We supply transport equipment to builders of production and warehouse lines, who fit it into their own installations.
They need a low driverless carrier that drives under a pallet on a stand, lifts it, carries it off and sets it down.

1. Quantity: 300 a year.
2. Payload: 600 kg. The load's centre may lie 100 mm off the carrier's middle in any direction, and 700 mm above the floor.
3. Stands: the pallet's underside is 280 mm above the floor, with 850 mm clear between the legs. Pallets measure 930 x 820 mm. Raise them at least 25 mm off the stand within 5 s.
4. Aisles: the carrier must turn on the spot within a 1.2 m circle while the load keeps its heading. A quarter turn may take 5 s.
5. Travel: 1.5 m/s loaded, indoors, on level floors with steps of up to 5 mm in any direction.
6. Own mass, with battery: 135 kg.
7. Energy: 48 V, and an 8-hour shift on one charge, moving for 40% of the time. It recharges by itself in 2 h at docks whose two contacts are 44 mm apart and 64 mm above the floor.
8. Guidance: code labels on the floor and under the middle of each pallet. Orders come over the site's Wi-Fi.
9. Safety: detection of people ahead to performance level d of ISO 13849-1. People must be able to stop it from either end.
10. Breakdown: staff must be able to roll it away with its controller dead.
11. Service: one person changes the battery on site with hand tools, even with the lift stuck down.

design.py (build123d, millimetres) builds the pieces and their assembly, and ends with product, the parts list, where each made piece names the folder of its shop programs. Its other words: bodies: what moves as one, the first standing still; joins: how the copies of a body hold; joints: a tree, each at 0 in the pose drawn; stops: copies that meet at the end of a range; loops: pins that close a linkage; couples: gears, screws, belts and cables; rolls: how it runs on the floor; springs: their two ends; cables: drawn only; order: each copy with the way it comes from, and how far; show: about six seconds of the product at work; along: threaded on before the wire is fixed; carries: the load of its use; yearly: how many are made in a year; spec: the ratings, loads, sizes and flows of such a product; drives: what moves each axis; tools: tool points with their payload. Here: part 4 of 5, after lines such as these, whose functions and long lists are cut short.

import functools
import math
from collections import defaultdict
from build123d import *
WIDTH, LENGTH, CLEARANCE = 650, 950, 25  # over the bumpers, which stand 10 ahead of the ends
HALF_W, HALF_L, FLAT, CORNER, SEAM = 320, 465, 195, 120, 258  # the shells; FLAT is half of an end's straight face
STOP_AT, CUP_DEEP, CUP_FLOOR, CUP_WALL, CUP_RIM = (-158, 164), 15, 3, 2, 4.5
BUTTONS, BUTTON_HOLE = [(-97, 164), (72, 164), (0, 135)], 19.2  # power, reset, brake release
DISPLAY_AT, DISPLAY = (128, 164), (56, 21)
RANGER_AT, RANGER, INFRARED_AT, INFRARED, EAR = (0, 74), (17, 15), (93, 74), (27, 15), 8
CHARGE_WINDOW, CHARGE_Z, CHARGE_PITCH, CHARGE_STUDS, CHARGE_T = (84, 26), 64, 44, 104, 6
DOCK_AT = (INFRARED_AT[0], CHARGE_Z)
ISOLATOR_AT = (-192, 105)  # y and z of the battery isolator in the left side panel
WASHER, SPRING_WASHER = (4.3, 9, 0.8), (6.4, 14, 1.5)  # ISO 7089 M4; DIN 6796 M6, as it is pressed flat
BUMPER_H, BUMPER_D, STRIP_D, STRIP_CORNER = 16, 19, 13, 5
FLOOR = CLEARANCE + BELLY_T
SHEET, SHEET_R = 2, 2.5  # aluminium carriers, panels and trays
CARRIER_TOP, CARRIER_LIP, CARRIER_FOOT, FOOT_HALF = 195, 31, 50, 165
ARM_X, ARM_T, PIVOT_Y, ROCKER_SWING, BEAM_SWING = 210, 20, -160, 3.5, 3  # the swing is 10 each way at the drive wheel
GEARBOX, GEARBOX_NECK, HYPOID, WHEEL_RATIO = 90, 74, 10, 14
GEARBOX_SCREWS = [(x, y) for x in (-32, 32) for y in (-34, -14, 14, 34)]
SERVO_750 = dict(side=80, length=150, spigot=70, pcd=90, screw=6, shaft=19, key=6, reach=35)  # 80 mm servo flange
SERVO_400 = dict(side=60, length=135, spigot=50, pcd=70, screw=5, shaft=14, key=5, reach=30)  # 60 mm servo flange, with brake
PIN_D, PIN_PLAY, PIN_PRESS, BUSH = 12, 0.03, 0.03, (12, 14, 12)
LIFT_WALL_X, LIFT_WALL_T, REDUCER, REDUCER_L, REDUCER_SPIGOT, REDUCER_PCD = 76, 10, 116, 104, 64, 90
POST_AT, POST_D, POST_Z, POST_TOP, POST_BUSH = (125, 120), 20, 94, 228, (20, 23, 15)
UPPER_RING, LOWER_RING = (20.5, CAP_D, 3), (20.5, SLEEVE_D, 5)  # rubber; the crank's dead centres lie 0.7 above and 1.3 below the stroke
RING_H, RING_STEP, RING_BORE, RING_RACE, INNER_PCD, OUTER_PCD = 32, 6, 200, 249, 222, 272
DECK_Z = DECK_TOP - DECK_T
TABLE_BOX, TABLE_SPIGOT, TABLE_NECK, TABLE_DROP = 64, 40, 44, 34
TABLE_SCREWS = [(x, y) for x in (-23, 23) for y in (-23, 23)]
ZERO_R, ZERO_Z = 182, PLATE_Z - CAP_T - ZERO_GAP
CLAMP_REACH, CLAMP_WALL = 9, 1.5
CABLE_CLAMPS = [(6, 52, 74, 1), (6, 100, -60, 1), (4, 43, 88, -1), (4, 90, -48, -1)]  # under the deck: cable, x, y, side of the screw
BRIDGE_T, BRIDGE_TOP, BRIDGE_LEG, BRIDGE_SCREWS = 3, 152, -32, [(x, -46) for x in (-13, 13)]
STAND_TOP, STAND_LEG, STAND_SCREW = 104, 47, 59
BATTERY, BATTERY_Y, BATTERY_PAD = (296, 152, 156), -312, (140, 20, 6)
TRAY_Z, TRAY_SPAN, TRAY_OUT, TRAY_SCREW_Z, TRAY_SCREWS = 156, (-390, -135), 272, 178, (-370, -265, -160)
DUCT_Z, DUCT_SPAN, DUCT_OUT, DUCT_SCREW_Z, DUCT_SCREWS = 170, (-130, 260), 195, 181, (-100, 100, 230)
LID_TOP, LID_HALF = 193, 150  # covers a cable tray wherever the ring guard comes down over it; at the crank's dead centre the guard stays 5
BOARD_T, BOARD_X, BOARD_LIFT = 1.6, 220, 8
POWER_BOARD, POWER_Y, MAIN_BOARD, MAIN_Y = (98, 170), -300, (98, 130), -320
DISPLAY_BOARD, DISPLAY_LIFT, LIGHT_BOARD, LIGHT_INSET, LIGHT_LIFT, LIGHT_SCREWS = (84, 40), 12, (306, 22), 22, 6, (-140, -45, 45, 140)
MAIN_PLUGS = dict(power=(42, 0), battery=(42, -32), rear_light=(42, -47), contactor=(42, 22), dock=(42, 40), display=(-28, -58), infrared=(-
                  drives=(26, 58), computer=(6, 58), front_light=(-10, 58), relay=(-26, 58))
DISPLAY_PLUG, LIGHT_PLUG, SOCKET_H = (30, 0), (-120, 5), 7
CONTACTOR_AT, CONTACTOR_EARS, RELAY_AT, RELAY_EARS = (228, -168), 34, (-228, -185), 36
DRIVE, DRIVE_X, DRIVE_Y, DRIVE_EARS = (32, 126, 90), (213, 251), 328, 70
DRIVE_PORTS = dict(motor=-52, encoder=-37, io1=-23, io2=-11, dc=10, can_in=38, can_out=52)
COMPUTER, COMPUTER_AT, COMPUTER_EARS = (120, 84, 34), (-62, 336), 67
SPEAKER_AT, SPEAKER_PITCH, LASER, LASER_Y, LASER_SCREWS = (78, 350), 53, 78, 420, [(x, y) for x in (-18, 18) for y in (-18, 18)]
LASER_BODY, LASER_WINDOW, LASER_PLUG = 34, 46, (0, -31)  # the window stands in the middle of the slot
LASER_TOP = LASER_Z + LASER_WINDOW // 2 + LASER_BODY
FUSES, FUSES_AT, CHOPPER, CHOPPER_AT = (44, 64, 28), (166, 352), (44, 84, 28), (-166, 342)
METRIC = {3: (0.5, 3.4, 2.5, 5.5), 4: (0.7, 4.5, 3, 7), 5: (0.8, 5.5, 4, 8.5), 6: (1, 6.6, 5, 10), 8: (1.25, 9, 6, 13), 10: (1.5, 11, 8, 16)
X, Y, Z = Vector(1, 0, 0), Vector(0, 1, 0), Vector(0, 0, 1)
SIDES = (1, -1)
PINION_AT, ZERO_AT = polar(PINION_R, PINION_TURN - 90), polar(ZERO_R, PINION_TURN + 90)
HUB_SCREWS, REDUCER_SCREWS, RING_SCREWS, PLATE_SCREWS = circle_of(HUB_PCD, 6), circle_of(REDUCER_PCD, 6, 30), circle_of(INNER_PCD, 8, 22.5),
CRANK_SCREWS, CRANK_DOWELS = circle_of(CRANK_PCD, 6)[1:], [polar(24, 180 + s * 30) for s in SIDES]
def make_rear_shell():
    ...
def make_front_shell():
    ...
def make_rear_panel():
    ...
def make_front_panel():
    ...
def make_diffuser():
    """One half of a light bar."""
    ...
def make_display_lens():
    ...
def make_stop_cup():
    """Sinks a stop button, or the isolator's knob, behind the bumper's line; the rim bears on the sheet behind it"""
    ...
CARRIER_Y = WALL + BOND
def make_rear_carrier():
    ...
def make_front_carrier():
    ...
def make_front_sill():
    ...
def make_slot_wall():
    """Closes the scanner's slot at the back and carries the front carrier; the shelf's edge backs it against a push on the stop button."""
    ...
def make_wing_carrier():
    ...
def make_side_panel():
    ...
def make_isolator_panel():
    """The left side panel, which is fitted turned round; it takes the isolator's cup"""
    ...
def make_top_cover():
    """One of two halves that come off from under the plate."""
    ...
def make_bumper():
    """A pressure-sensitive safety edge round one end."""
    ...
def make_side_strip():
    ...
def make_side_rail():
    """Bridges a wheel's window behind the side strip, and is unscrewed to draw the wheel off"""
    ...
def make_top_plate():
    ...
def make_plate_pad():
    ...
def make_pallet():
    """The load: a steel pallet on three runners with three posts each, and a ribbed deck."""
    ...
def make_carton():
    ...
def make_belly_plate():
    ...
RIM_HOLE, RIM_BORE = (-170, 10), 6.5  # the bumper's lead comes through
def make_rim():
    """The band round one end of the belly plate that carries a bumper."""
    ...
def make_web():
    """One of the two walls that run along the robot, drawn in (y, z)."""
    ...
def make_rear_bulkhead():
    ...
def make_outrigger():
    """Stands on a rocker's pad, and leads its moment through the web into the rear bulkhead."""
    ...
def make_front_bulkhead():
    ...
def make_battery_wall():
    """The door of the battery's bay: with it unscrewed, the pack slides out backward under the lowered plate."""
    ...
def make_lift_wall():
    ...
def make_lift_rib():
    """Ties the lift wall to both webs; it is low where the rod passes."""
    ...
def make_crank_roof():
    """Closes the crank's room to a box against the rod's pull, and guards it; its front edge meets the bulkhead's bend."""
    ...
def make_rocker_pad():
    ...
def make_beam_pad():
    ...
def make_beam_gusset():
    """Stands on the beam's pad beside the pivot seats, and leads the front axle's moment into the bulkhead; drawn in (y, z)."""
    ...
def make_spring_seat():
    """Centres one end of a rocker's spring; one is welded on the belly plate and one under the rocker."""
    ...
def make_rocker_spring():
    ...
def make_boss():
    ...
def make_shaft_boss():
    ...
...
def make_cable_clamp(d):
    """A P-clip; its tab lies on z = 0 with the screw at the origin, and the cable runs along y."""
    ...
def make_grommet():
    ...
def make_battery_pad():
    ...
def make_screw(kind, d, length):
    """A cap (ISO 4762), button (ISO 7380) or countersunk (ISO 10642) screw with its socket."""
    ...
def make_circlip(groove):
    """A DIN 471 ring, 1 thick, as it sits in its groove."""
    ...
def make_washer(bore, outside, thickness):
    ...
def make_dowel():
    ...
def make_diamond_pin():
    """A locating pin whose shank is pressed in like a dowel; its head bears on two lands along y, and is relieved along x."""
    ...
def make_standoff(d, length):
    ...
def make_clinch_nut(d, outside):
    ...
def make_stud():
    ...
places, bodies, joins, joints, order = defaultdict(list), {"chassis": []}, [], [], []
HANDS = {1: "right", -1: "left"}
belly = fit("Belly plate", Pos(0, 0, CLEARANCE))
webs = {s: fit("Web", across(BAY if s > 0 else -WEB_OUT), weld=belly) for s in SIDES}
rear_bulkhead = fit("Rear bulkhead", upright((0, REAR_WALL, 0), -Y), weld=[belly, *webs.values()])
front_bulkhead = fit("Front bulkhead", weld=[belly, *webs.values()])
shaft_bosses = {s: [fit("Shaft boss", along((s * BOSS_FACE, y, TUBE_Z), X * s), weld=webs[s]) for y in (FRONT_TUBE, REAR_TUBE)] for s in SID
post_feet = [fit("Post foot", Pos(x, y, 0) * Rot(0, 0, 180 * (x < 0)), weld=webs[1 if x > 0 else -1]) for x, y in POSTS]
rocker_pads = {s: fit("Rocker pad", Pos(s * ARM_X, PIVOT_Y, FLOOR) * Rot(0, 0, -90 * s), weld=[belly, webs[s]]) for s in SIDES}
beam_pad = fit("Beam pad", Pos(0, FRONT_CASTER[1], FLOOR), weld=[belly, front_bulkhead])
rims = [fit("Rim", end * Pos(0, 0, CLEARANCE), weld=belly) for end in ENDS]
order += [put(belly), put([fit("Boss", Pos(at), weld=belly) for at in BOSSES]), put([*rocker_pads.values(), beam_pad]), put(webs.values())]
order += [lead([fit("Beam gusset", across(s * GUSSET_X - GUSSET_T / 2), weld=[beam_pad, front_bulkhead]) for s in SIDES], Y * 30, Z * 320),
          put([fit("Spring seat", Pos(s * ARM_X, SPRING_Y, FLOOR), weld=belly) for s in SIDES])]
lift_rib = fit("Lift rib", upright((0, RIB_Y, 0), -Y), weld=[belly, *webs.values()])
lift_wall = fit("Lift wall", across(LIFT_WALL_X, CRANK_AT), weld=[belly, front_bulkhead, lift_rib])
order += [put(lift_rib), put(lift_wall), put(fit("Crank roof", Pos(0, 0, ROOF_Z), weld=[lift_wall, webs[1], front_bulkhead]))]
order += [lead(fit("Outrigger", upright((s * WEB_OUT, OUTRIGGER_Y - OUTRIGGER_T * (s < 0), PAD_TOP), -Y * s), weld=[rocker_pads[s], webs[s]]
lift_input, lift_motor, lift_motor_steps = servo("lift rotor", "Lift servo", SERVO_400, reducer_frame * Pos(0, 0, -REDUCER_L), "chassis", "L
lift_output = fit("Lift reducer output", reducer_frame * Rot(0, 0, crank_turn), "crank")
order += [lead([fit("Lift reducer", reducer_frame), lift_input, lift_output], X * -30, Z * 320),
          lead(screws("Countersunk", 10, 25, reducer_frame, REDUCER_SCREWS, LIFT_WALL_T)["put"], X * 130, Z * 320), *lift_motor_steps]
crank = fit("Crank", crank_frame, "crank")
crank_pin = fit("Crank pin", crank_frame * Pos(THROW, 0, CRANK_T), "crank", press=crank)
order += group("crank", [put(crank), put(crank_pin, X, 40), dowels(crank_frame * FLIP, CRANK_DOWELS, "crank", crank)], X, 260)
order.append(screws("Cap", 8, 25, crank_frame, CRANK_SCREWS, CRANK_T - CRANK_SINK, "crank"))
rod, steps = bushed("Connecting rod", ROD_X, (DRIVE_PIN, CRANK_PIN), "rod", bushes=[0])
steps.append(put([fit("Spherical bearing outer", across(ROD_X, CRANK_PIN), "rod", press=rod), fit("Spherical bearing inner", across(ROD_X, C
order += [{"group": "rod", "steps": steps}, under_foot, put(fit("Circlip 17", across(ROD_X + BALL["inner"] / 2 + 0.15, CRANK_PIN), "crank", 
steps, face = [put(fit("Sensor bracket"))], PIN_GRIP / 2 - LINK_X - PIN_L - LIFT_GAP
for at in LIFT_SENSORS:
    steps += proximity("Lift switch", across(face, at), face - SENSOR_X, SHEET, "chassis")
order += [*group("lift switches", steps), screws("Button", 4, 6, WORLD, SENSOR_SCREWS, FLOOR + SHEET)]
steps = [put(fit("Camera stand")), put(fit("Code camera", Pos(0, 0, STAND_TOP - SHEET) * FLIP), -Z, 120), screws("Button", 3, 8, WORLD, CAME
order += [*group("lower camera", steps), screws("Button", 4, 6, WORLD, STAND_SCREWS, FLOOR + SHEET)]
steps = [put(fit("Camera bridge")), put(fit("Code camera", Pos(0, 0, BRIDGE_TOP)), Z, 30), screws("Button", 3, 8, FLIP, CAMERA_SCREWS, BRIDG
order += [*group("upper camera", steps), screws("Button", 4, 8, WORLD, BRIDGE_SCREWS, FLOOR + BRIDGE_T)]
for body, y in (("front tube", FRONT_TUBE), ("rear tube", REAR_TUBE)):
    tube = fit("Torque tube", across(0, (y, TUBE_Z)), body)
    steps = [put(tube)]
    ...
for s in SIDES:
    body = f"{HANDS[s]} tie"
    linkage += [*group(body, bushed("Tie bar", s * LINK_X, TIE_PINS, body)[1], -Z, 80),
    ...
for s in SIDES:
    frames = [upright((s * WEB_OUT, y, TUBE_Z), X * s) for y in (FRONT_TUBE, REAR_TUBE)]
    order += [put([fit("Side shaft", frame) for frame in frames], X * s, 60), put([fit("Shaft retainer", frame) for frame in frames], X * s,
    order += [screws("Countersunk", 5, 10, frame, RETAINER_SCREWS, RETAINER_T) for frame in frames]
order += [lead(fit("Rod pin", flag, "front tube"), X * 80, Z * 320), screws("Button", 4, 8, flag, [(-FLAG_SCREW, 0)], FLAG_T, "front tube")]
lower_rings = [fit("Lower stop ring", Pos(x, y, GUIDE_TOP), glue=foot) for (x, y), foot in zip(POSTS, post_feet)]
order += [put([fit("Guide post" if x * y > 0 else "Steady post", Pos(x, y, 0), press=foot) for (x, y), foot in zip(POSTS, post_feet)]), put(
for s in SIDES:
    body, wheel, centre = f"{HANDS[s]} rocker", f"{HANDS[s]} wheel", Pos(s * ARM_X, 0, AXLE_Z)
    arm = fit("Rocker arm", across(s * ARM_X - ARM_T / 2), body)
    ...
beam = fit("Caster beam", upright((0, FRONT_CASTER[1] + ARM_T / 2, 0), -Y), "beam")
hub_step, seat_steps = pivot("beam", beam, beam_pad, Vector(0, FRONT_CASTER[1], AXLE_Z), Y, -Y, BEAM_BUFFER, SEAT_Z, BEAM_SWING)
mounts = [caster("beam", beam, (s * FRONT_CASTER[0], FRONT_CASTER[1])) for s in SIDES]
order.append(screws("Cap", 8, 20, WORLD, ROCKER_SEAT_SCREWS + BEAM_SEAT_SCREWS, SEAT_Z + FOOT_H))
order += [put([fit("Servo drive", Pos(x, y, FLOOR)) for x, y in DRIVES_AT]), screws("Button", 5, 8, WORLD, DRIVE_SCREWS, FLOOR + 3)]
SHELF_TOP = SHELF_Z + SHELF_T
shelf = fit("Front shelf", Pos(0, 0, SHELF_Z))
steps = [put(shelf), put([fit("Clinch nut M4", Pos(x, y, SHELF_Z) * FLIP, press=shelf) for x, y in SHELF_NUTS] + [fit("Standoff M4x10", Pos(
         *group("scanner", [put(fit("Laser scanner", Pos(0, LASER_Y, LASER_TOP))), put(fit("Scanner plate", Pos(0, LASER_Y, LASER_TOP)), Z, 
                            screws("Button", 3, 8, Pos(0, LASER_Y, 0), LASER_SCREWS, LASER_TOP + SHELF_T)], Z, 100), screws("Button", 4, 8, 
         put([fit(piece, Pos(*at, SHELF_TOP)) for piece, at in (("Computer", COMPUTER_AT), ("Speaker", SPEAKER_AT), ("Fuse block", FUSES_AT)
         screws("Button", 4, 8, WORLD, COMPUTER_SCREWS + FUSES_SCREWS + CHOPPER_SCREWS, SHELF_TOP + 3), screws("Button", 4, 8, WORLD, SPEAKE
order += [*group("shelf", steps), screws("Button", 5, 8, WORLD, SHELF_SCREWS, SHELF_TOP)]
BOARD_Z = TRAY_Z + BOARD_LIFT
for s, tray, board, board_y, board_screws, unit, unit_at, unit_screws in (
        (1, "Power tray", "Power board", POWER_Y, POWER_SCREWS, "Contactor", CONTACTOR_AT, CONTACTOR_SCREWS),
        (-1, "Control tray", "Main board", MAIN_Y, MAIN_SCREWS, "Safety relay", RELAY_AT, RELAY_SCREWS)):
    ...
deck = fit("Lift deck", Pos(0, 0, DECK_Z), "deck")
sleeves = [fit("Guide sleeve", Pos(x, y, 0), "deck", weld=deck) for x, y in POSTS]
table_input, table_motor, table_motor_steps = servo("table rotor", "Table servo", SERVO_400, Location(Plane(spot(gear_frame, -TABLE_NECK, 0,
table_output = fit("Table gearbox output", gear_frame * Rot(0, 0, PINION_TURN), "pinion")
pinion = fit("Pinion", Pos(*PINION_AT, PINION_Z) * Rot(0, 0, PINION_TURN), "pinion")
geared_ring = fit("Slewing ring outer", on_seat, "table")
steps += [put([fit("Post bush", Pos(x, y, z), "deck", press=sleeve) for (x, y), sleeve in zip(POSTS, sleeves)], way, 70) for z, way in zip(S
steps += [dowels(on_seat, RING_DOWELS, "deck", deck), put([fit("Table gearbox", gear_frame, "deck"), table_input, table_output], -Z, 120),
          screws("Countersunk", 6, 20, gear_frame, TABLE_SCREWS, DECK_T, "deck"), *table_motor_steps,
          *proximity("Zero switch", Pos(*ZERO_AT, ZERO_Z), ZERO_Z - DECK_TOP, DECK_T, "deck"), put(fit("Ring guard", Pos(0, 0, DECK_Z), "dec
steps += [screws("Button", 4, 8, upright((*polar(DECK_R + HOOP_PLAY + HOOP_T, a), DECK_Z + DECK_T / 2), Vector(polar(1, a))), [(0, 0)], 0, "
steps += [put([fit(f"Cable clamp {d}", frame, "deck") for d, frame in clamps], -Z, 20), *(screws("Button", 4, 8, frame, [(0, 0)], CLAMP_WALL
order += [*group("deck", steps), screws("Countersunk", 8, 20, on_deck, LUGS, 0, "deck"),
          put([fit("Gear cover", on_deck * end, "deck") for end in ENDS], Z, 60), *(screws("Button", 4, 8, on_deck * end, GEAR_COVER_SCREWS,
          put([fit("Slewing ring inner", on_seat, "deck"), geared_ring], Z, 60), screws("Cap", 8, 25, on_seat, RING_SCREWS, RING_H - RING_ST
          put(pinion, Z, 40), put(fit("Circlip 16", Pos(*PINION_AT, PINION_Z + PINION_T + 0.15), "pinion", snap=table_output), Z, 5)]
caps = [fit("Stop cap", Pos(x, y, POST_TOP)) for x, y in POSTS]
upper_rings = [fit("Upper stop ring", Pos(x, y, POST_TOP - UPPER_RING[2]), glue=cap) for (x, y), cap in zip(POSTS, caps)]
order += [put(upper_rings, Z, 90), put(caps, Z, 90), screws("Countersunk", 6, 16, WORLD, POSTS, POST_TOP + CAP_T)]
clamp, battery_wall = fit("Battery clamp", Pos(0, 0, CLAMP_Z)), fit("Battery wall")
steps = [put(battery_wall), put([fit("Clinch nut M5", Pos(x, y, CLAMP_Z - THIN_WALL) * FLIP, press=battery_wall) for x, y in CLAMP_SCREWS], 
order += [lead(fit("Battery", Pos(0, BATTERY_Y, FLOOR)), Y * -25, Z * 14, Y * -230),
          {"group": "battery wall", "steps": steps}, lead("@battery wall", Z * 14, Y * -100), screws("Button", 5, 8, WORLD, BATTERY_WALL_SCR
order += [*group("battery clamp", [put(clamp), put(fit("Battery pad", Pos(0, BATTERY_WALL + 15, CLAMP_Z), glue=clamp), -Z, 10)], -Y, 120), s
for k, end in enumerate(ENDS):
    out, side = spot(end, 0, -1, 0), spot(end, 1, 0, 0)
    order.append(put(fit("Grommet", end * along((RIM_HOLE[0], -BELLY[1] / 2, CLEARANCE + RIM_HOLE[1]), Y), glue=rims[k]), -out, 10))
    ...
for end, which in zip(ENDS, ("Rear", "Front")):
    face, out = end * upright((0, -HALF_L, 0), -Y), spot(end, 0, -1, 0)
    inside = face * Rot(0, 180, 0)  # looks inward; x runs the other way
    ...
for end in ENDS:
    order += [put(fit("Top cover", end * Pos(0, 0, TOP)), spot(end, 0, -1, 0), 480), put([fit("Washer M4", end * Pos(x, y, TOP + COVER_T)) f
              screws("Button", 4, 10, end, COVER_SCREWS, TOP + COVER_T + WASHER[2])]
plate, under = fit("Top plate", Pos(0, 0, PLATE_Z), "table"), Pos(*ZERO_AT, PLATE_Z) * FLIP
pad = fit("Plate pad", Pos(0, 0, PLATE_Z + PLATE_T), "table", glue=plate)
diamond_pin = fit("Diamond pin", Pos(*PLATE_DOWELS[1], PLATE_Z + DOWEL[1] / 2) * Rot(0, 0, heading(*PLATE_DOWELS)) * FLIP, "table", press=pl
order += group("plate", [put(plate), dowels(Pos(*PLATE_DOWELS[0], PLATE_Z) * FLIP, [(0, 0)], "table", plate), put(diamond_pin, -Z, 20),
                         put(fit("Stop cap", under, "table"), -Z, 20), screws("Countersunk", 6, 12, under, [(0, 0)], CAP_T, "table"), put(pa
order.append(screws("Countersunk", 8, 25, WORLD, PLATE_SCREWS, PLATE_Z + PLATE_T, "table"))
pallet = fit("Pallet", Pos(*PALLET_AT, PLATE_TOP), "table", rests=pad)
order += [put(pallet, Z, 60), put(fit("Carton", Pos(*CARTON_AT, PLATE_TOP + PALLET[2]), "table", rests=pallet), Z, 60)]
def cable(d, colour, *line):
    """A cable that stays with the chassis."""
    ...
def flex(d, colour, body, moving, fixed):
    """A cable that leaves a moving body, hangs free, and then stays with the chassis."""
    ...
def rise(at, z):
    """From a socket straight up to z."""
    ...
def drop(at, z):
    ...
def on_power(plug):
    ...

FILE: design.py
def on_main(plug):
    x, y = MAIN_PLUGS[plug]
    return (x - BOARD_X, MAIN_Y + y, BOARD_Z + BOARD_T + SOCKET_H)


def on_drive(drive, port, x=0):
    return ({"right": DRIVE_X[1], "table": DRIVE_X[0], "lift": -DRIVE_X[0], "left": -DRIVE_X[1]}[drive] + x, DRIVE_Y + DRIVE_PORTS[port], FLOOR + DRIVE[2] + 10)


def on_relay(x):
    """On the relay's rear terminal block."""
    return (RELAY_AT[0] + x, RELAY_AT[1] - 43, TRAY_Z + SHEET + 20)


def from_relay(x, lane, y, z):
    """Level out of the relay's front terminal block, and at y into a lane under the tray's lid."""
    start = (RELAY_AT[0] + x, RELAY_AT[1] + 46, LOW - 1)
    return [start, (start[0], start[1] + 10, start[2]), ((start[0] + lane) / 2, (start[1] + 10 + y) / 2, z), (lane, y, z)]


def on_computer(port):
    """The last stretch into one of the computer's sockets."""
    x, y, z = *COMPUTER_AT, SHELF_TOP + 14
    if port in COMPUTER_PORTS:
        return [(x + COMPUTER_PORTS[port], y - COMPUTER[1] / 2 - out, z) for out in (30, 8)]
    return [(x + COMPUTER[0] / 2 + out, y + COMPUTER_SIDE_PORTS[port], z) for out in (30, 8)]


def duct(x, z, end=DUCT_SPAN[1]):
    """Along a cable tray toward the front, from before its lid."""
    return [(x, -LID_HALF - 10, z), (x, end, z)]


def on_isolator(pole):
    return (CUP_DEEP + CUP_FLOOR + ISOLATOR_BODY[2] / 2 - HALF_W - CARRIER_Y, ISOLATOR_AT[0] + ISOLATOR_POLES[pole], ISOLATOR_AT[1] + ISOLATOR_BODY[1] / 2 + 14)


def into_lug(x, y):
    """From a lane under the scanner's slot into the lug of the charging contact at x."""
    reach, _, back = LUG_BARREL[0] + LUG_WAY * LUG_BARREL[1]
    end = (x + reach, HALF_L - CARRIER_Y - SHEET - CONTACT_BACK - back, CHARGE_Z)
    return [(end[0] + end[1] - y, y, CHARGE_Z), end]


def clamped(d):
    """Along the deck's underside, through a cable's two clamps and round the camera's view."""
    (_, x1, y1, _), (_, x0, y0, _) = (clamp for clamp in CABLE_CLAMPS if clamp[0] == d)
    return [(x, y, DECK_Z - CLAMP_WALL - d / 2) for x, y in ((x0, y0 - 12), (x0, 8), (x1, 56), (x1, y1 + 16))]


def on_fuses(side, y, z):
    return (FUSES_AT[0] + side * FUSES[0] / 2, y, z)


def over_shelf(y, z):
    """From the fuse block's inner side up over speaker and computer."""
    start = on_fuses(-1, y, LOW)
    return [start, (start[0] - 12, y, LOW), (start[0] - 38, y, z)]


def panel_run(start, y, z, end):
    """From a socket of the main board down into the bay behind the battery, and along it to a part on the rear panel."""
    return [*rise(start, 192), (start[0], y, 192), (start[0], y, z), (end[0], y, z), (end[0], y, end[2]), end]


HIGH, BAY_LANE = 199, -420  # the lanes over the battery and the shelf, and behind the battery
OVER, WALL_LANE = 208, 404.5  # the isolator's leads cross over all others; what goes down at the front stays behind the slot wall
LOW, UPPER = DUCT_Z + 6, DUCT_Z + 14  # the two layers in a cable tray, both under its lid
BUTTON_TAILS = [(x, 26 - HALF_L, z) for x, z in BUTTONS]
LAMP_Z, STUD_Z = CARRIER_TOP - SHEET + LIGHT_LIFT + BOARD_T + 3, TRAY_Z + SHEET + 22
LAMP_Y, STOP_Y, EDGE_Z = HALF_L - LIGHT_INSET - LIGHT_BOARD[1] / 2, HALF_L - CUP_DEEP - 30, CLEARANCE + RIM_HOLE[1]
STUDS = [(CONTACTOR_AT[0] + s * 14, CONTACTOR_AT[1] - 27, STUD_Z) for s in SIDES]
LASER_LEADS = [(LASER_PLUG[0] + s * 3, LASER_Y + LASER_PLUG[1], LASER_TOP + 10) for s in SIDES]  # data, OSSDs
MINUS_Y, DC_Y, FUSES_BACK = on_power("minus")[1], DRIVE_Y + DRIVE_PORTS["dc"], FUSES_AT[1] - FUSES[1] / 2
TABLE_PLUGS = [PINION_AT[0] - TABLE_NECK + z for _, _, z in servo_plugs(SERVO_400)]
LIFT_PLUGS = [LIFT_WALL_X - REDUCER_L + z for _, _, z in servo_plugs(SERVO_400)]

# Rails
#   48 V battery (15 LiFePO4 cells, charged to 54 V, 30 Ah, 120 A peak): 10 mm2 to the power board, fused 60 A slow; the plus lead goes through the isolator first.
#     A shift's mean is 140 W, or 10 hours: 45 W of electronics, and 235 W for drives and brakes during the 40% of the time that it moves.
#   48 V drive bus, 30 A rated; the controller holds its peak under 110 A: through the contactor, 10 mm2 to the fuse block.
#     From there in a star: 2 x 4 mm2 and 30 A to each wheel's drive, 2 x 1.5 mm2 and 15 A to the lift's and the table's, 2 x 2.5 mm2 and 25 A to the brake chopper.
#     The chopper burns what the pack can't take back, from 57 V up.
#   48 V charge, 20 A: front contacts, ring lugs, 4 mm2, an ideal diode and a 30 A fuse on the power board. The contacts are never live, and a flat pack charges with all else dead.
#   48 V brake release, 0.5 A, fused 1 A ahead of the contactor: through the rear button to the override input of both wheel drives, which feeds their brakes directly.
#   24 V, 2.5 A peak, from the power board's converter: main board, computer, safety relay, scanner, contactor coil, light boards, the drives' logic.
#   5 V, 1 A and 3.3 V, 0.3 A, on the main board: display, range, obstacle and docking sensors, controller and gyro.
# Each servo has its own drive (20 A, 60 A peak), a motor cable and an encoder cable. All four brakes are fed by their drives through the motor cables.
# Lift switches and zero switch: inputs of the lift's and the table's drive. Cameras, speaker and the scanner's data: ports of the computer.
# Both stop buttons, both bumpers, the scanner's two OSSDs and both wheels' speed: inputs of the safety relay. It picks the scanner's field by the speed (2.6 m at 2 m/s),
#   and allows 0.3 m/s backward and on the spot. The scanner sees the whole half circle ahead of its axis.
# The stop is SS1 of IEC 61800-5-2. A trip drops the relay's undelayed output RUN at once. RUN goes through the main board to the quick-stop input of all four drives,
#   which start their ramps by themselves (wheels 1 m/s2; lift and table 0.1 s), and to the controller. The relay watches the wheels' ramp, and drops its delayed outputs
#   at standstill, as soon as a wheel lags the ramp, or after 2.2 s: STO, the precharge and the contactor go, and the four brakes close.
#   From 2 m/s that is 0.2 m in 0.1 s of response and 2 m of ramp; from 0.3 m/s backward, 75 mm.
# On reset its output starts the precharge; the main board closes the contactor once the bus has 90% of the pack's voltage.
# Power and reset buttons, display, the three small sensors, the contactor's coil and the battery's management board: sockets of the main board.
# The cables' other plugs and lugs, and their ties at the slots of trays and shelf, are not drawn
cables = [
    # Battery, contactor and drive bus
    cable(7, "red", (BATTERY_PLUG[0], BATTERY_Y + BATTERY_PLUG[1] + 18, HIGH - 6), (BATTERY_PLUG[0], -241, HIGH - 6), (-60, -241, HIGH - 6), (-130, -241, OVER), (-245, -241, OVER), *drop(on_isolator(0), OVER)),
    cable(7, "red", *rise(on_isolator(1), OVER), (-225, -229, OVER), (130, -229, OVER), *drop(on_power("plus"), OVER)),
    cable(7, "black", (BATTERY_PLUG[0] + 22, MINUS_Y, HIGH - 1), (160, MINUS_Y, HIGH - 1), (190, MINUS_Y, on_power("minus")[2]), on_power("minus")),
    cable(7, "red", on_power("contactor"), (STUDS[0][0], STUDS[0][1] - 25, on_power("contactor")[2]), (STUDS[0][0], STUDS[0][1] - 10, STUD_Z), STUDS[0]),
    cable(7, "red", STUDS[1], (STUDS[1][0], -219, STUD_Z + 2), (168, -219, STUD_Z + 2), *duct(168, LOW, FUSES_BACK)),
    cable(7, "black", on_power("drives"), *duct(180, LOW, FUSES_BACK)),
    cable(5.5, "red", *rise(on_power("bus"), HIGH + 6), *drop((STUDS[1][0], STUDS[1][1] + 3, STUD_Z + 5.5), HIGH + 6)),
    cable(6, "red", on_fuses(1, DC_Y, LOW - 11), *drop(on_drive("table", "dc"), LOW - 11)),
    cable(8, "red", on_fuses(1, DC_Y, LOW), *drop(on_drive("right", "dc"), LOW)),
    cable(8, "red", *over_shelf(DC_Y, HIGH + 7), *drop(on_drive("left", "dc"), HIGH + 7)),
    cable(6, "red", *over_shelf(DC_Y + 11, HIGH - 1), *drop(on_drive("lift", "dc"), HIGH - 1)),
    cable(7, "red", *over_shelf(DC_Y + 21, HIGH - 1), (CHOPPER_AT[0] + 40, DC_Y + 21, HIGH - 1), (CHOPPER_AT[0] + 8, DC_Y + 26, SHELF_TOP + CHOPPER[2] + 2)),
    # Charging contacts
    *(cable(5, colour, on_power(plug), (lane, -226, 191), (lane, -200, 191), *duct(lane, UPPER), (lane + 4, 300, 191), (lane + 4, WALL_LANE, 191),
            (lane + 4, WALL_LANE, down), (lane - 30, y, CHARGE_Z), *into_lug(x, y))
      for colour, plug, lane, down, y, x in (("red", "charge_plus", 190, CHARGE_Z - 8, 432, CHARGE_PITCH / 2), ("black", "charge_minus", 182, CHARGE_Z + 4, 425, -CHARGE_PITCH / 2))),
    # Brake release
    cable(4, "red", *panel_run(on_power("release"), BAY_LANE + 12, BUTTONS[2][1] + 30, BUTTON_TAILS[2])),
    cable(4, "red", *rise(on_power("brakes"), HIGH - 4), (192, -270, HIGH - 4), (172, -240, HIGH - 4), (172, -200, HIGH - 4), *duct(172, UPPER, 215), (172, 255, HIGH + 2), *drop(on_drive("right", "io1", 5), HIGH + 2)),
    cable(4, "red", *rise(on_drive("right", "io1", -5), HIGH - 2), *drop(on_drive("left", "io1"), HIGH - 2)),
    # Main board: supply, contactor coil, battery management, computer, and CAN with STO and RUN through the four drives. Nothing crosses the battery's way out
    cable(7, "grey", *rise(on_power("main"), HIGH + 5), (130, -270, HIGH + 5), (-130, -270, HIGH + 5), *drop(on_main("power"), HIGH + 5)),
    cable(4, "black", *rise(on_main("contactor"), HIGH + 2), (-140, -256, HIGH + 2), (272, -256, HIGH + 2), (272, CONTACTOR_AT[1], STUD_Z + 5), (CONTACTOR_AT[0] + 27, CONTACTOR_AT[1], STUD_Z + 5)),
    cable(4, "grey", *rise(on_main("battery"), HIGH - 2), (-BATTERY_PLUG[0] - 12, BATTERY_Y + BATTERY_PLUG[1], HIGH - 2)),
    cable(5, "black", *rise(on_main("computer"), 192), (-169, -210, 192), *duct(-169, UPPER, 170), (-169, 200, HIGH - 3), (-140, 228, HIGH - 3), *on_computer("main")),
    cable(6, "black", *rise(on_main("drives"), HIGH), (-178, -195, HIGH), *duct(-178, UPPER), *drop(on_drive("left", "can_in"), UPPER)),
    cable(6, "black", *rise(on_drive("left", "can_out", -3), 154), *drop(on_drive("lift", "can_in", 3), 154)),
    cable(6, "black", *rise(on_drive("lift", "can_out"), HIGH), *drop(on_drive("table", "can_in"), HIGH)),
    cable(6, "black", *rise(on_drive("table", "can_out", -3), 154), *drop(on_drive("right", "can_in", 3), 154)),
    # Stop circuit: main board, rear button and bumper, front button and bumper, scanner, wheel speeds
    cable(5, "yellow", *rise(on_main("relay"), HIGH - 3), *drop(on_relay(-18), HIGH - 3)),
    cable(4, "yellow", *rise(on_relay(18), HIGH + 1), (-188, -STOP_Y, HIGH + 1), (-188, -STOP_Y, STOP_AT[1]), (STOP_AT[0] - 14, -STOP_Y, STOP_AT[1])),
    cable(4, "yellow", *rise(on_relay(6), HIGH + 1), (-204, -402, HIGH + 1), (-204, -402, 150), (RIM_HOLE[0], -430, 110), (RIM_HOLE[0], -430, EDGE_Z), (RIM_HOLE[0], BUMPER_D - LENGTH / 2, EDGE_Z)),
    cable(4, "yellow", *from_relay(20, -184, -116, LOW - 1), (-184, 225, LOW - 1), (-184, 280, HIGH - 2), (0, 280, HIGH - 2), (137, 280, 190), (137, 385, 190), *drop((-STOP_AT[0], STOP_Y, STOP_AT[1] + 17), HIGH)),
    cable(4, "yellow", *from_relay(8, -190, -108, LOW - 1), (-190, 231, LOW - 1), (-190, 286, HIGH - 2), (130, 286, HIGH - 2), (178, 300, HIGH + 10), (178, WALL_LANE, HIGH + 10), (178, WALL_LANE, EDGE_Z),
          (-RIM_HOLE[0], 435, EDGE_Z), (-RIM_HOLE[0], LENGTH / 2 - BUMPER_D, EDGE_Z)),
    cable(4, "yellow", *from_relay(-4, -185, -106, UPPER), (-185, 215, UPPER), (-185, 270, HIGH + 4), (-194, 292, HIGH + 13), (-194, WALL_LANE, HIGH + 13), (-50, WALL_LANE, HIGH - 4), *drop(LASER_LEADS[1], HIGH - 4)),
    cable(4, "yellow", *from_relay(-16, -191, -100, UPPER), (-191, 240, UPPER), *drop(on_drive("left", "io2", -5), HIGH + 9)),
    cable(4, "yellow", *rise(on_drive("left", "io2", 5), HIGH + 2), *drop(on_drive("right", "io2"), HIGH + 2)),
    # Light boards, rear panel and docking sensor
    cable(3, "black", *rise(on_main("rear_light"), LAMP_Z), (LIGHT_PLUG[0], -400, LAMP_Z), (LIGHT_PLUG[0], -LAMP_Y, LAMP_Z)),
    cable(3, "black", *rise(on_main("front_light"), 188), (-186, -225, 186), (-174, -196, LOW), (-173, 225, LOW), (-173, 268, HIGH + 9), (-LIGHT_PLUG[0], 292, HIGH + 9), (-LIGHT_PLUG[0], 400, HIGH + 9), (-LIGHT_PLUG[0], LAMP_Y, LAMP_Z)),
    cable(4, "grey", *panel_run(on_main("display"), BAY_LANE - 4, 128, (DISPLAY_AT[0] + DISPLAY_PLUG[0], CARRIER_Y + DISPLAY_LIFT + BOARD_T + SOCKET_H - HALF_L, DISPLAY_AT[1]))),
    cable(3, "grey", *panel_run(on_main("infrared"), BAY_LANE + 4, 122, (INFRARED_AT[0], 17 - HALF_L, INFRARED_AT[1]))),
    cable(3, "grey", *panel_run(on_main("ranger"), BAY_LANE + 8, 117, (RANGER_AT[0], 17 - HALF_L, RANGER_AT[1]))),
    cable(4, "grey", *panel_run(on_main("buttons"), BAY_LANE - 4, 136, BUTTON_TAILS[0])),
    cable(3, "grey", (BUTTONS[0][0] + 5, *BUTTON_TAILS[0][1:]), (BUTTONS[0][0] + 5, BAY_LANE - 6, BUTTONS[0][1]), (BUTTONS[1][0], BAY_LANE - 6, BUTTONS[1][1]), BUTTON_TAILS[1]),
    cable(3, "grey", *rise(on_main("dock"), UPPER), (-168, -240, UPPER), (-168, -200, LOW - 2), (-168, 278, LOW - 2), (-139, 300, UPPER), (-139, WALL_LANE, UPPER), (-178, WALL_LANE, UPPER), (-178, WALL_LANE, CHARGE_Z),
          (-178, 432, CHARGE_Z), (-DOCK_AT[0], 432, CHARGE_Z), (-DOCK_AT[0], HALF_L - 17, CHARGE_Z)),
    # Computer
    cable(4, "black", *rise(LASER_LEADS[0], 192), (28, 375, 192), *on_computer("laser")),
    cable(3, "black", (SPEAKER_AT[0] - 21, SPEAKER_AT[1], SHELF_TOP + 14), on_computer("speaker")[1]),
    cable(4, "black", *rise((0, 0, STAND_TOP - SHEET + 10), 126), (-38, 0, 126), (-38, 100, 162), (-38, 250, 162), *on_computer("lower")),
    cable(4, "black", *rise((0, 0, BRIDGE_TOP - 10), 128), (30, 0, 128), (30, 50, 146), (-18, 140, 162), (-18, 250, 162), *on_computer("upper")),
    # Turntable
    flex(6, "black", "deck", [(TABLE_PLUGS[0] + 8.5, -211, 225), (100, -211, 225), (100, -150, DECK_Z - 4.5), *clamped(6)], [(52, 225, 163), (52, on_drive("table", "motor")[1], 163), *drop(on_drive("table", "motor"), 163)]),
    flex(4, "black", "deck", [*rise((TABLE_PLUGS[1], -211, 238), 252), (40, -211, 252), (112, -211, 244), (112, -175, 244), (100, -140, 247), (100, -88, 247), *clamped(4)], [(43, 225, 165), (43, on_drive("table", "encoder")[1], 165), *drop(on_drive("table", "encoder"), 165)]),
    flex(3, "black", "deck", rise((*ZERO_AT, ZERO_Z - PROXIMITY_L), 244), [(20, 215, 168), (34, 240, 162), (34, on_drive("table", "io1")[1], 162), *drop(on_drive("table", "io1"), 162)]),
    # Lift
    cable(6, "black", (LIFT_PLUGS[0], 218, 132), (LIFT_PLUGS[0], 240, 132), (-213, 235, 132), (-213, 235, 173), *drop(on_drive("lift", "motor"), 173)),
    cable(4, "black", (LIFT_PLUGS[1], 218, 126), (LIFT_PLUGS[1], 246, 126), (-226, 246, 126), (-226, 246, 178), *drop(on_drive("lift", "encoder"), 178)),
    *(cable(3, "black", (-127.5, y, z), (x, y, z), (x, 160, 50), (x, turn, 50), (-186, turn, 50), (-186, turn + 12, top), *drop(on_drive("lift", port), top))
      for (y, z), x, turn, top, port in zip(LIFT_SENSORS, (-140, -146), (250, 245), (146, 151), ("io1", "io2"))),
    # Wheel servos
    *(flex(d, "black", f"{HANDS[s]} rocker", [(s * (ARM_X + 12), y, 148), (s * (ARM_X + 16), y, 148)], [(s * lane, on_drive(HANDS[s], port)[1] - 30, z), *drop(on_drive(HANDS[s], port), z)])
      for s in SIDES for d, y, port, lane, z in ((8, 190, "motor", 262, 180), (4, 212, "encoder", 242, 190))),
]


def copies(piece, shape):
    return [at * shape for at in places[piece]]


if __name__ == "__main__":
    assembly = Compound(children=[
        *copies("Belly plate", make_belly_plate()),  # Belly plate
        *copies("Web", make_web()),  # Web
        *copies("Rear bulkhead", make_rear_bulkhead()),  # Rear bulkhead
        *copies("Front bulkhead", make_front_bulkhead()),  # Front bulkhead
        *copies("Shaft boss", make_shaft_boss()),  # Shaft boss
        *copies("Rim", make_rim()),  # Rim
        *copies("Boss", make_boss()),  # Boss
        *copies("Beam pad", make_beam_pad()),  # Beam pad
        *copies("Beam gusset", make_beam_gusset()),  # Beam gusset
        *copies("Spring seat", make_spring_seat()),  # Spring seat
        *copies("Battery wall", make_battery_wall()),  # Battery wall
        *copies("Clinch nut M5", make_clinch_nut(5, 8.7)),  # Clinch nut M5
        *copies("Lift rib", make_lift_rib()),  # Lift rib
        *copies("Lift wall", make_lift_wall()),  # Lift wall
        *copies("Crank roof", make_crank_roof()),  # Crank roof
        *copies("Rocker pad", make_rocker_pad()),  # Rocker pad
        *copies("Outrigger", make_outrigger()),  # Outrigger
        *copies("Lift reducer input", make_input_hub(SERVO_400, LIFT_INPUT)),  # Lift reducer input
        *copies("Lift servo case", make_servo_case(SERVO_400)),  # Lift servo case
        *copies("Lift servo rotor", make_servo_rotor(SERVO_400)),  # Lift servo rotor
        *copies("Lift reducer output", make_lift_output()),  # Lift reducer output
        *copies("Lift reducer", make_lift_reducer()),  # Lift reducer
        *copies("Crank", make_crank()),  # Crank
        *copies("Crank pin", make_crank_pin()),  # Crank pin
        *copies("Connecting rod", make_connecting_rod()),  # Connecting rod
        *copies("Link bush", make_ring(*BUSH)),  # Link bush
        *copies("Spherical bearing outer", make_ball_outer()),  # Spherical bearing outer
        *copies("Spherical bearing inner", make_ball_inner()),  # Spherical bearing inner
        *copies("Circlip 17", make_circlip(16.2)),  # Circlip 17
        *copies("Sensor bracket", make_sensor_bracket()),  # Sensor bracket
        *copies("Lift switch", make_proximity_switch(30)),  # Lift switch
        *copies("Switch nut", make_panel_nut(8, 13, 4)),  # Switch nut
        *copies("Camera stand", make_camera_stand()),  # Camera stand
        *copies("Code camera", make_camera()),  # Code camera
        *copies("Torque tube", make_torque_tube()),  # Torque tube
        *copies("Bell crank", make_bell_crank()),  # Bell crank
        *copies("Drive lever", make_drive_lever()),  # Drive lever
        *copies("Tube bush", make_flanged_bush()),  # Tube bush
        *copies("Tie bar", make_tie_bar()),  # Tie bar
        *copies("Link pin", make_link_pin()),  # Link pin
        *copies("Circlip 12", make_circlip(11.5)),  # Circlip 12
        *copies("Lift link", make_lift_link()),  # Lift link
        *copies("Side shaft", make_side_shaft()),  # Side shaft
        *copies("Shaft retainer", make_shaft_retainer()),  # Shaft retainer
        *copies("Post foot", make_post_foot()),  # Post foot
        *copies("Lower stop ring", make_washer(*LOWER_RING)),  # Lower stop ring
        *copies("Guide post", make_guide_post()),  # Guide post
        *copies("Steady post", make_steady_post()),  # Steady post
        *copies("Rod pin", make_rod_pin()),  # Rod pin
        *copies("Rocker arm", make_rocker_arm()),  # Rocker arm
        *copies("Rocker spring", make_rocker_spring()),  # Rocker spring
        *copies("Gearbox pad", make_gearbox_pad()),  # Gearbox pad
        *copies("Pivot shaft", make_pivot_shaft()),  # Pivot shaft
        *copies("Pivot seat", make_pivot_seat()),  # Pivot seat
        *copies("Pivot hub", make_pivot_hub()),  # Pivot hub
        *copies("Rubber buffer", make_buffer()),  # Rubber buffer
        *copies("Caster plate", make_caster_plate()),  # Caster plate
        *copies("Caster fork", make_caster_fork()),  # Caster fork
        *copies("Caster wheels", make_caster_wheels()),  # Caster wheels
        *copies("Caster pad", make_caster_pad()),  # Caster pad
        *copies("Wheel gearbox input", make_input_hub(SERVO_750, WHEEL_INPUT)),  # Wheel gearbox input
        *copies("Wheel servo case", make_servo_case(SERVO_750)),  # Wheel servo case
        *copies("Wheel servo rotor", make_servo_rotor(SERVO_750)),  # Wheel servo rotor
        *copies("Wheel flange", make_wheel_flange()),  # Wheel flange
        *copies("Wheel hub", make_wheel_hub()),  # Wheel hub
        *copies("Tyre", make_tyre()),  # Tyre
        *copies("Dowel", make_dowel()),  # Dowel
        *copies("Diamond pin", make_diamond_pin()),  # Diamond pin
        *copies("Right gearbox", make_right_gearbox()),  # Right gearbox
        *copies("Wheel guard", make_wheel_guard()),  # Wheel guard
        *copies("Left gearbox", make_left_gearbox()),  # Left gearbox
        *copies("Caster beam", make_caster_beam()),  # Caster beam

        *copies("Servo drive", make_servo_drive()),  # Servo drive
        *copies("Front shelf", make_front_shelf()),  # Front shelf
        *copies("Clinch nut M4", make_clinch_nut(4, 7.9)),  # Clinch nut M4
        *copies("Laser scanner", make_laser_scanner()),  # Laser scanner
        *copies("Scanner plate", make_scanner_plate()),  # Scanner plate
        *copies("Computer", make_computer()),  # Computer
        *copies("Speaker", make_speaker()),  # Speaker
        *copies("Fuse block", make_fuse_block()),  # Fuse block
        *copies("Brake chopper", make_brake_chopper()),  # Brake chopper
        *copies("Power tray", make_power_tray()),  # Power tray
        *copies("Power board", make_power_board()),  # Power board
        *copies("Contactor", make_contactor()),  # Contactor
        *copies("Cable tray", make_cable_tray()),  # Cable tray
        *copies("Tray lid", make_tray_lid()),  # Tray lid
        *copies("Control tray", make_control_tray()),  # Control tray
        *copies("Main board", make_main_board()),  # Main board
        *copies("Safety relay", make_safety_relay()),  # Safety relay
        *copies("Lift deck", make_lift_deck()),  # Lift deck
        *copies("Guide sleeve", make_guide_sleeve()),  # Guide sleeve
        *copies("Deck lug", make_deck_lug()),  # Deck lug
        *copies("Table gearbox input", make_input_hub(SERVO_400, TABLE_INPUT)),  # Table gearbox input
        *copies("Table servo case", make_servo_case(SERVO_400)),  # Table servo case
        *copies("Table servo rotor", make_servo_rotor(SERVO_400)),  # Table servo rotor
        *copies("Table gearbox output", make_table_output()),  # Table gearbox output
        *copies("Pinion", make_pinion()),  # Pinion
        *copies("Slewing ring outer", make_geared_ring()),  # Slewing ring outer
        *copies("Post bush", make_ring(*POST_BUSH)),  # Post bush
        *copies("Table gearbox", make_table_gearbox()),  # Table gearbox
        *copies("Gear cover", make_gear_cover()),  # Gear cover
        *copies("Slewing ring inner", make_inner_ring()),  # Slewing ring inner
        *copies("Circlip 16", make_circlip(15.2)),  # Circlip 16
        *copies("Camera bridge", make_camera_bridge()),  # Camera bridge
        *copies("Zero switch", make_proximity_switch(PROXIMITY_L)),  # Zero switch
        *copies("Ring guard", make_ring_guard()),  # Ring guard
        *copies("Cable clamp 6", make_cable_clamp(6)),  # Cable clamp 6
        *copies("Cable clamp 4", make_cable_clamp(4)),  # Cable clamp 4
        *copies("Stop cap", make_stop_cap()),  # Stop cap
        *copies("Upper stop ring", make_washer(*UPPER_RING)),  # Upper stop ring
        *copies("Battery clamp", make_battery_clamp()),  # Battery clamp
        *copies("Battery", make_battery()),  # Battery
        *copies("Battery pad", make_battery_pad()),  # Battery pad
        *copies("Grommet", make_grommet()),  # Grommet
        *copies("Bumper", make_bumper()),  # Bumper
        *copies("Side rail", make_side_rail()),  # Side rail
        *copies("Side strip", make_side_strip()),  # Side strip
        *copies("Side panel", make_side_panel()),  # Side panel
        *copies("Isolator panel", make_isolator_panel()),  # Isolator panel
        *copies("Isolator body", make_isolator_body()),  # Isolator body
        *copies("Isolator spindle", make_isolator_spindle()),  # Isolator spindle
        *copies("Isolator knob", make_isolator_knob()),  # Isolator knob
        *copies("Isolator nut", make_panel_nut(22, 26, 4)),  # Isolator nut
        *copies("Rear carrier", make_rear_carrier()),  # Rear carrier
        *copies("Wing carrier", make_wing_carrier()),  # Wing carrier
        *copies("Light board", make_light_board()),  # Light board
        *copies("Display board", make_display_board()),  # Display board
        *copies("Range sensor", make_range_sensor()),  # Range sensor
        *copies("Obstacle sensor", make_infrared_sensor()),  # Obstacle sensor
        *copies("Docking sensor", make_infrared_sensor()),  # Docking sensor
        *copies("Rear shell", make_rear_shell()),  # Rear shell
        *copies("Rear panel", make_rear_panel()),  # Rear panel
        *copies("Diffuser", make_diffuser()),  # Diffuser
        *copies("Stop cup", make_stop_cup()),  # Stop cup
        *copies("Stop button body", make_stop_body()),  # Stop button body
        *copies("Stop button head", make_stop_head()),  # Stop button head
        *copies("Stop button nut", make_panel_nut(22, 26, 6)),  # Stop button nut
        *copies("Stop button contacts", make_stop_contacts()),  # Stop button contacts
        *copies("Power button", make_push_button()),  # Power button
        *copies("Push button", make_push_button()),  # Push button
        *copies("Display lens", make_display_lens()),  # Display lens
        *copies("Button nut", make_panel_nut(19, 22, 3)),  # Button nut
        *copies("Front carrier", make_front_carrier()),  # Front carrier
        *copies("Clinch stud", make_stud()),  # Clinch stud
        *copies("Contact plate", make_contact_plate()),  # Contact plate
        *copies("Nut M4", make_panel_nut(4, 7, 3.2)),  # Nut M4
        *copies("Charging contact", make_charging_contact()),  # Charging contact
        *copies("Cable lug", make_cable_lug()),  # Cable lug
        *copies("Spring washer", make_washer(*SPRING_WASHER)),  # Spring washer
        *copies("Front sill", make_front_sill()),  # Front sill
        *copies("Slot wall", make_slot_wall()),  # Slot wall
        *copies("Front shell", make_front_shell()),  # Front shell
        *copies("Front panel", make_front_panel()),  # Front panel
        *copies("Top cover", make_top_cover()),  # Top cover
        *copies("Washer M4", make_washer(*WASHER)),  # Washer M4
        *copies("Top plate", make_top_plate()),  # Top plate
        *copies("Plate pad", make_plate_pad()),  # Plate pad
        *copies("Pallet", make_pallet()),  # Pallet
        *copies("Carton", make_carton()),  # Carton
        *copies("Button screw M3x6", make_screw("Button", 3, 6)),  # Button screw M3x6
        *copies("Button screw M3x8", make_screw("Button", 3, 8)),  # Button screw M3x8
        *copies("Button screw M4x10", make_screw("Button", 4, 10)),  # Button screw M4x10
        *copies("Button screw M4x6", make_screw("Button", 4, 6)),  # Button screw M4x6
        *copies("Button screw M4x8", make_screw("Button", 4, 8)),  # Button screw M4x8
        *copies("Button screw M5x10", make_screw("Button", 5, 10)),  # Button screw M5x10
        *copies("Button screw M5x8", make_screw("Button", 5, 8)),  # Button screw M5x8
        *copies("Cap screw M5x10", make_screw("Cap", 5, 10)),  # Cap screw M5x10
        *copies("Cap screw M5x16", make_screw("Cap", 5, 16)),  # Cap screw M5x16
        *copies("Cap screw M6x12", make_screw("Cap", 6, 12)),  # Cap screw M6x12
        *copies("Cap screw M6x16", make_screw("Cap", 6, 16)),  # Cap screw M6x16
        *copies("Cap screw M8x16", make_screw("Cap", 8, 16)),  # Cap screw M8x16
        *copies("Cap screw M8x20", make_screw("Cap", 8, 20)),  # Cap screw M8x20
        *copies("Cap screw M8x25", make_screw("Cap", 8, 25)),  # Cap screw M8x25
        *copies("Countersunk screw M10x25", make_screw("Countersunk", 10, 25)),  # Countersunk screw M10x25
        *copies("Countersunk screw M5x10", make_screw("Countersunk", 5, 10)),  # Countersunk screw M5x10
        *copies("Countersunk screw M5x12", make_screw("Countersunk", 5, 12)),  # Countersunk screw M5x12
        *copies("Countersunk screw M6x12", make_screw("Countersunk", 6, 12)),  # Countersunk screw M6x12
        *copies("Countersunk screw M6x16", make_screw("Countersunk", 6, 16)),  # Countersunk screw M6x16
        *copies("Countersunk screw M6x20", make_screw("Countersunk", 6, 20)),  # Countersunk screw M6x20
        *copies("Countersunk screw M8x20", make_screw("Countersunk", 8, 20)),  # Countersunk screw M8x20
        *copies("Countersunk screw M8x25", make_screw("Countersunk", 8, 25)),  # Countersunk screw M8x25
        *copies("Standoff M3x12", make_standoff(3, 12)),  # Standoff M3x12
        *copies("Standoff M3x6", make_standoff(3, 6)),  # Standoff M3x6
        *copies("Standoff M3x8", make_standoff(3, 8)),  # Standoff M3x8
        *copies("Standoff M4x10", make_standoff(4, 10)),  # Standoff M4x10
        *copies("Standoff M4x22", make_standoff(4, 22)),  # Standoff M4x22
    ])


def made(material, finish, *names, **more):
    return {name: {"folder": name.lower().replace(" ", "_"), "material": material, "finish": finish, **more} for name in names}


def unit(bought, material, finish, parts, **more):
    """A bought unit; parts gives each piece's grams, or its grams and what else it says."""
    return {name: {"bought": bought, "material": material, "finish": finish, **more, **(part if isinstance(part, dict) else {"grams": part})} for name, part in parts.items()}


def threads(d, spots, way, depth, male=False, pitch=None):
    return [{"male": male, "d": d, "pitch": pitch or METRIC[d][0], "from": list(Vector(at)), "to": list(Vector(at) + way * depth)} for at in spots]


def at_height(spots, z):
    return [(x, y, z) for x, y in spots]


def motor_threads(motor, face):
    return threads(motor["screw"], [face.from_local_coords(p) for p in servo_screws(motor)], -face.z_dir, 12)


S235, S355, ALLOY, SHEET_AL, BAR_AL = "mild steel S235", "structural steel S355", "alloy steel 42CrMo4", "aluminium 5052-H32", "aluminium 6061-T6"
BLACK, ORANGE, ORIGIN = "#1d1e20 paint", "#e8641b", [(0, 0, 0)]
WHEEL_BOX_THREADS = threads(8, at_height(GEARBOX_SCREWS, GEARBOX / 2), -Z, 15) + motor_threads(SERVO_750, WHEEL_MOTOR_FACE)
STANDARDS = {"Cap": "ISO4762", "Button": "ISO7380", "Countersunk": "ISO10642"}

pieces = {
    **made(S355, BLACK, "Belly plate", "Web", "Front bulkhead", "Rear bulkhead", "Lift rib", "Lift wall", "Crank roof", "Rocker pad", "Beam pad", "Beam gusset", "Outrigger", "Shaft boss", "Post foot"),
    **made(S235, BLACK, "Battery wall", "Boss", "Rim", "Spring seat"),
    **made("spring steel", "blackened spring steel", "Rocker spring"),
    **made(S355, BLACK, "Rocker arm", "Caster beam", "Gearbox pad", "Caster pad", "Pivot hub", "Torque tube", "Bell crank", "Drive lever", "Lift deck", "Guide sleeve", "Side rail"),
    **made(S355, "zinc steel", "Lift link", "Tie bar", "Connecting rod", "Deck lug"),
    **made(S235, "zinc steel", "Shaft retainer", "Battery clamp", "Camera bridge", "Stop cap"),
    **made("steel DC01", BLACK, "Wheel guard", "Ring guard"),
    **made(ALLOY, "blackened steel", "Crank", "Crank pin", "Link pin", "Rod pin", "Side shaft", "Pivot shaft", "Pinion"),
    **made("hardened shaft steel", "steel", "Guide post", "Steady post"),
    **made(BAR_AL, "aluminium", "Pivot seat", "Wheel hub"),
    **made(BAR_AL, "#2a2b2e paint", "Top plate"),
    **made(SHEET_AL, "black anodised aluminium", "Rear carrier", "Front carrier", "Front sill", "Slot wall", "Wing carrier", "Sensor bracket", "Camera stand"),
    **made(SHEET_AL, "black anodised aluminium", "Power tray", "Control tray", "Cable tray", "Tray lid", "Front shelf", "Scanner plate", "Gear cover"),
    **made(SHEET_AL, f"{ORANGE} paint", "Side panel", "Isolator panel"),
    **made("ABS", f"{ORANGE} plastic", "Rear shell", "Front shell"),
    **made("ABS", "#0d0d0f plastic", "Rear panel", "Front panel", "Stop cup"),
    **made("ABS", "#4a4847 plastic", "Top cover"),
    **made("acrylic", "#22e060 plastic", "Diffuser"),
    **made("acrylic", "#6e0c18 plastic", "Display lens"),
    **made("phenolic laminate", "#4a2c18 plastic", "Contact plate"),
    **made("copper", "silver", "Charging contact"),
    **made("TPU", "#30302e plastic", "Tyre"),
    **made("rubber NBR", "black rubber", "Plate pad", "Side strip"),
    **made("FR4", "green", "Power board", "Main board", "Display board", "Light board"),
    **unit("brushless servo motor 48 V 750 W, 80 flange, with brake and encoder", "aluminium", "black paint", {"Wheel servo case": 2400, "Wheel servo rotor": {"grams": 700, "finish": "steel"}}),
    **unit("brushless servo motor 48 V 400 W, 60 flange, with brake and encoder", "aluminium", "black paint", {
        "Lift servo case": 1300, "Lift servo rotor": {"grams": 400, "finish": "steel"}, "Table servo case": 1300, "Table servo rotor": {"grams": 400, "finish": "steel"}}),
    **unit("right-angle wheel gearbox 14:1, sealed, 3.5 kN wheel load", "aluminium", "aluminium", {
        "Right gearbox": {"grams": 2300, "threads": WHEEL_BOX_THREADS}, "Left gearbox": {"grams": 2300, "threads": WHEEL_BOX_THREADS}, "Wheel gearbox input": {"grams": 150, "material": "steel", "finish": "steel"},
        "Wheel flange": {"grams": 1400, "material": "steel", "finish": "steel", "threads": threads(8, at_height(HUB_SCREWS, WHEEL_FACE), -Z, 16)}}),
    **unit("planetary and cycloidal reducer 250:1, 270 N m, 450 peak, flange output on a cross-roller bearing, 12 kN radial, 700 N m tilt", "steel", "steel", {
        "Lift reducer": {"grams": 4100, "finish": "black paint", "threads": threads(10, at_height(REDUCER_SCREWS, 0), -Z, 18) + motor_threads(SERVO_400, LIFT_MOTOR_FACE)},
        "Lift reducer input": 100, "Lift reducer output": {"grams": 1400, "threads": threads(8, at_height(CRANK_SCREWS, CRANK_SEAT), -Z, 16)}}),
    **unit("right-angle gearbox 20:1, 25 N m, keyed 16 shaft", "steel", "steel", {
        "Table gearbox": {"grams": 950, "material": "aluminium", "finish": "dark grey paint", "threads": threads(6, at_height(TABLE_SCREWS, 0), -Z, 13) + motor_threads(SERVO_400, TABLE_MOTOR_FACE)},
        "Table gearbox input": 80, "Table gearbox output": 240}),
    **unit("four-point ball slewing ring bearing 200 x 305 x 32, sealed, module 2.5, 120 teeth", "bearing steel 100Cr6", "blackened steel", {
        "Slewing ring inner": 3300, "Slewing ring outer": {"grams": 3700, "threads": threads(8, at_height(PLATE_SCREWS, RING_H), -Z, 18)}}),
    **unit("twin-wheel swivel castor 65 polyurethane, 100 high, 250 kg", "steel", "zinc steel", {
        "Caster plate": 650, "Caster fork": 330, "Caster wheels": {"grams": 260, "material": "TPU", "finish": "#7a2a1c plastic"}}),
    **unit("spherical plain bearing GE17, 17 x 30 x 14", "bearing steel 100Cr6", "steel", {"Spherical bearing outer": 21, "Spherical bearing inner": 20}),
    **unit("wrapped composite bush 12 x 14 x 12", "mild steel strip with sintered bronze and PTFE lining", "tin-plated steel", {"Link bush": 3.7}),
    **unit("wrapped composite bush 20 x 23 x 15", "mild steel strip with sintered bronze and PTFE lining", "tin-plated steel", {"Post bush": 11}),
    **unit("flanged composite bush 20 x 23 x 21.5, flange 30", "mild steel strip with sintered bronze and PTFE lining", "tin-plated steel", {"Tube bush": 20}),
    **unit("diamond locating pin, hardened, press-fit shank 6 m6 x 8, head 5.8 x 6, lands 1.5", "steel", "steel", {"Diamond pin": 2.6}),
    **unit("shaft circlip DIN 471 12 x 1, groove 11.5 x 1.1", "spring steel", "blackened spring steel", {"Circlip 12": 0.5}),
    **unit("shaft circlip DIN 471 16 x 1, groove 15.2 x 1.1", "spring steel", "blackened spring steel", {"Circlip 16": 0.8}),
    **unit("shaft circlip DIN 471 17 x 1, groove 16.2 x 1.1", "spring steel", "blackened spring steel", {"Circlip 17": 0.9}),
    **unit("rubber washer 20.5 x 26 x 3, self-adhesive", "rubber NBR", "black rubber", {"Upper stop ring": 0.7}),
    **unit("rubber washer 20.5 x 36 x 5, self-adhesive", "rubber NBR", "black rubber", {"Lower stop ring": 4}),
    **unit("foam pad 140 x 20 x 6, self-adhesive", "foam", "black rubber", {"Battery pad": 3}),
    **unit("rubber grommet sleeve for a 4 cable in a 6.5 hole", "rubber EPDM", "black rubber", {"Grommet": 0.1}),
    **unit("cushioned cable clamp, P-clip for a 6 cable", "steel", "zinc steel", {"Cable clamp 6": 2.5}),
    **unit("cushioned cable clamp, P-clip for a 4 cable", "steel", "zinc steel", {"Cable clamp 4": 2}),
    **unit("bump stop 30 x 20, 95 Shore A, stud M8 x 8", "polyurethane rubber", "black rubber", {"Rubber buffer": {"grams": 26, "threads": threads(8, ORIGIN, -Z, 8, True)}}),
    **unit("safety edge 19 x 16, 8.2 kohm, formed to the end", "rubber EPDM", "black rubber", {"Bumper": 230}),
    **unit("LiFePO4 battery pack 48 V 30 Ah, 120 A peak, with BMS protection, fuse and thermistor", "steel", "black paint", {"Battery": 14000}),
    **unit("servo drive 48 V 20 A, 60 A peak, CANopen, with STO, quick-stop input, speed output, brake output and brake override input", "aluminium", "dark grey paint", {"Servo drive": 420}),
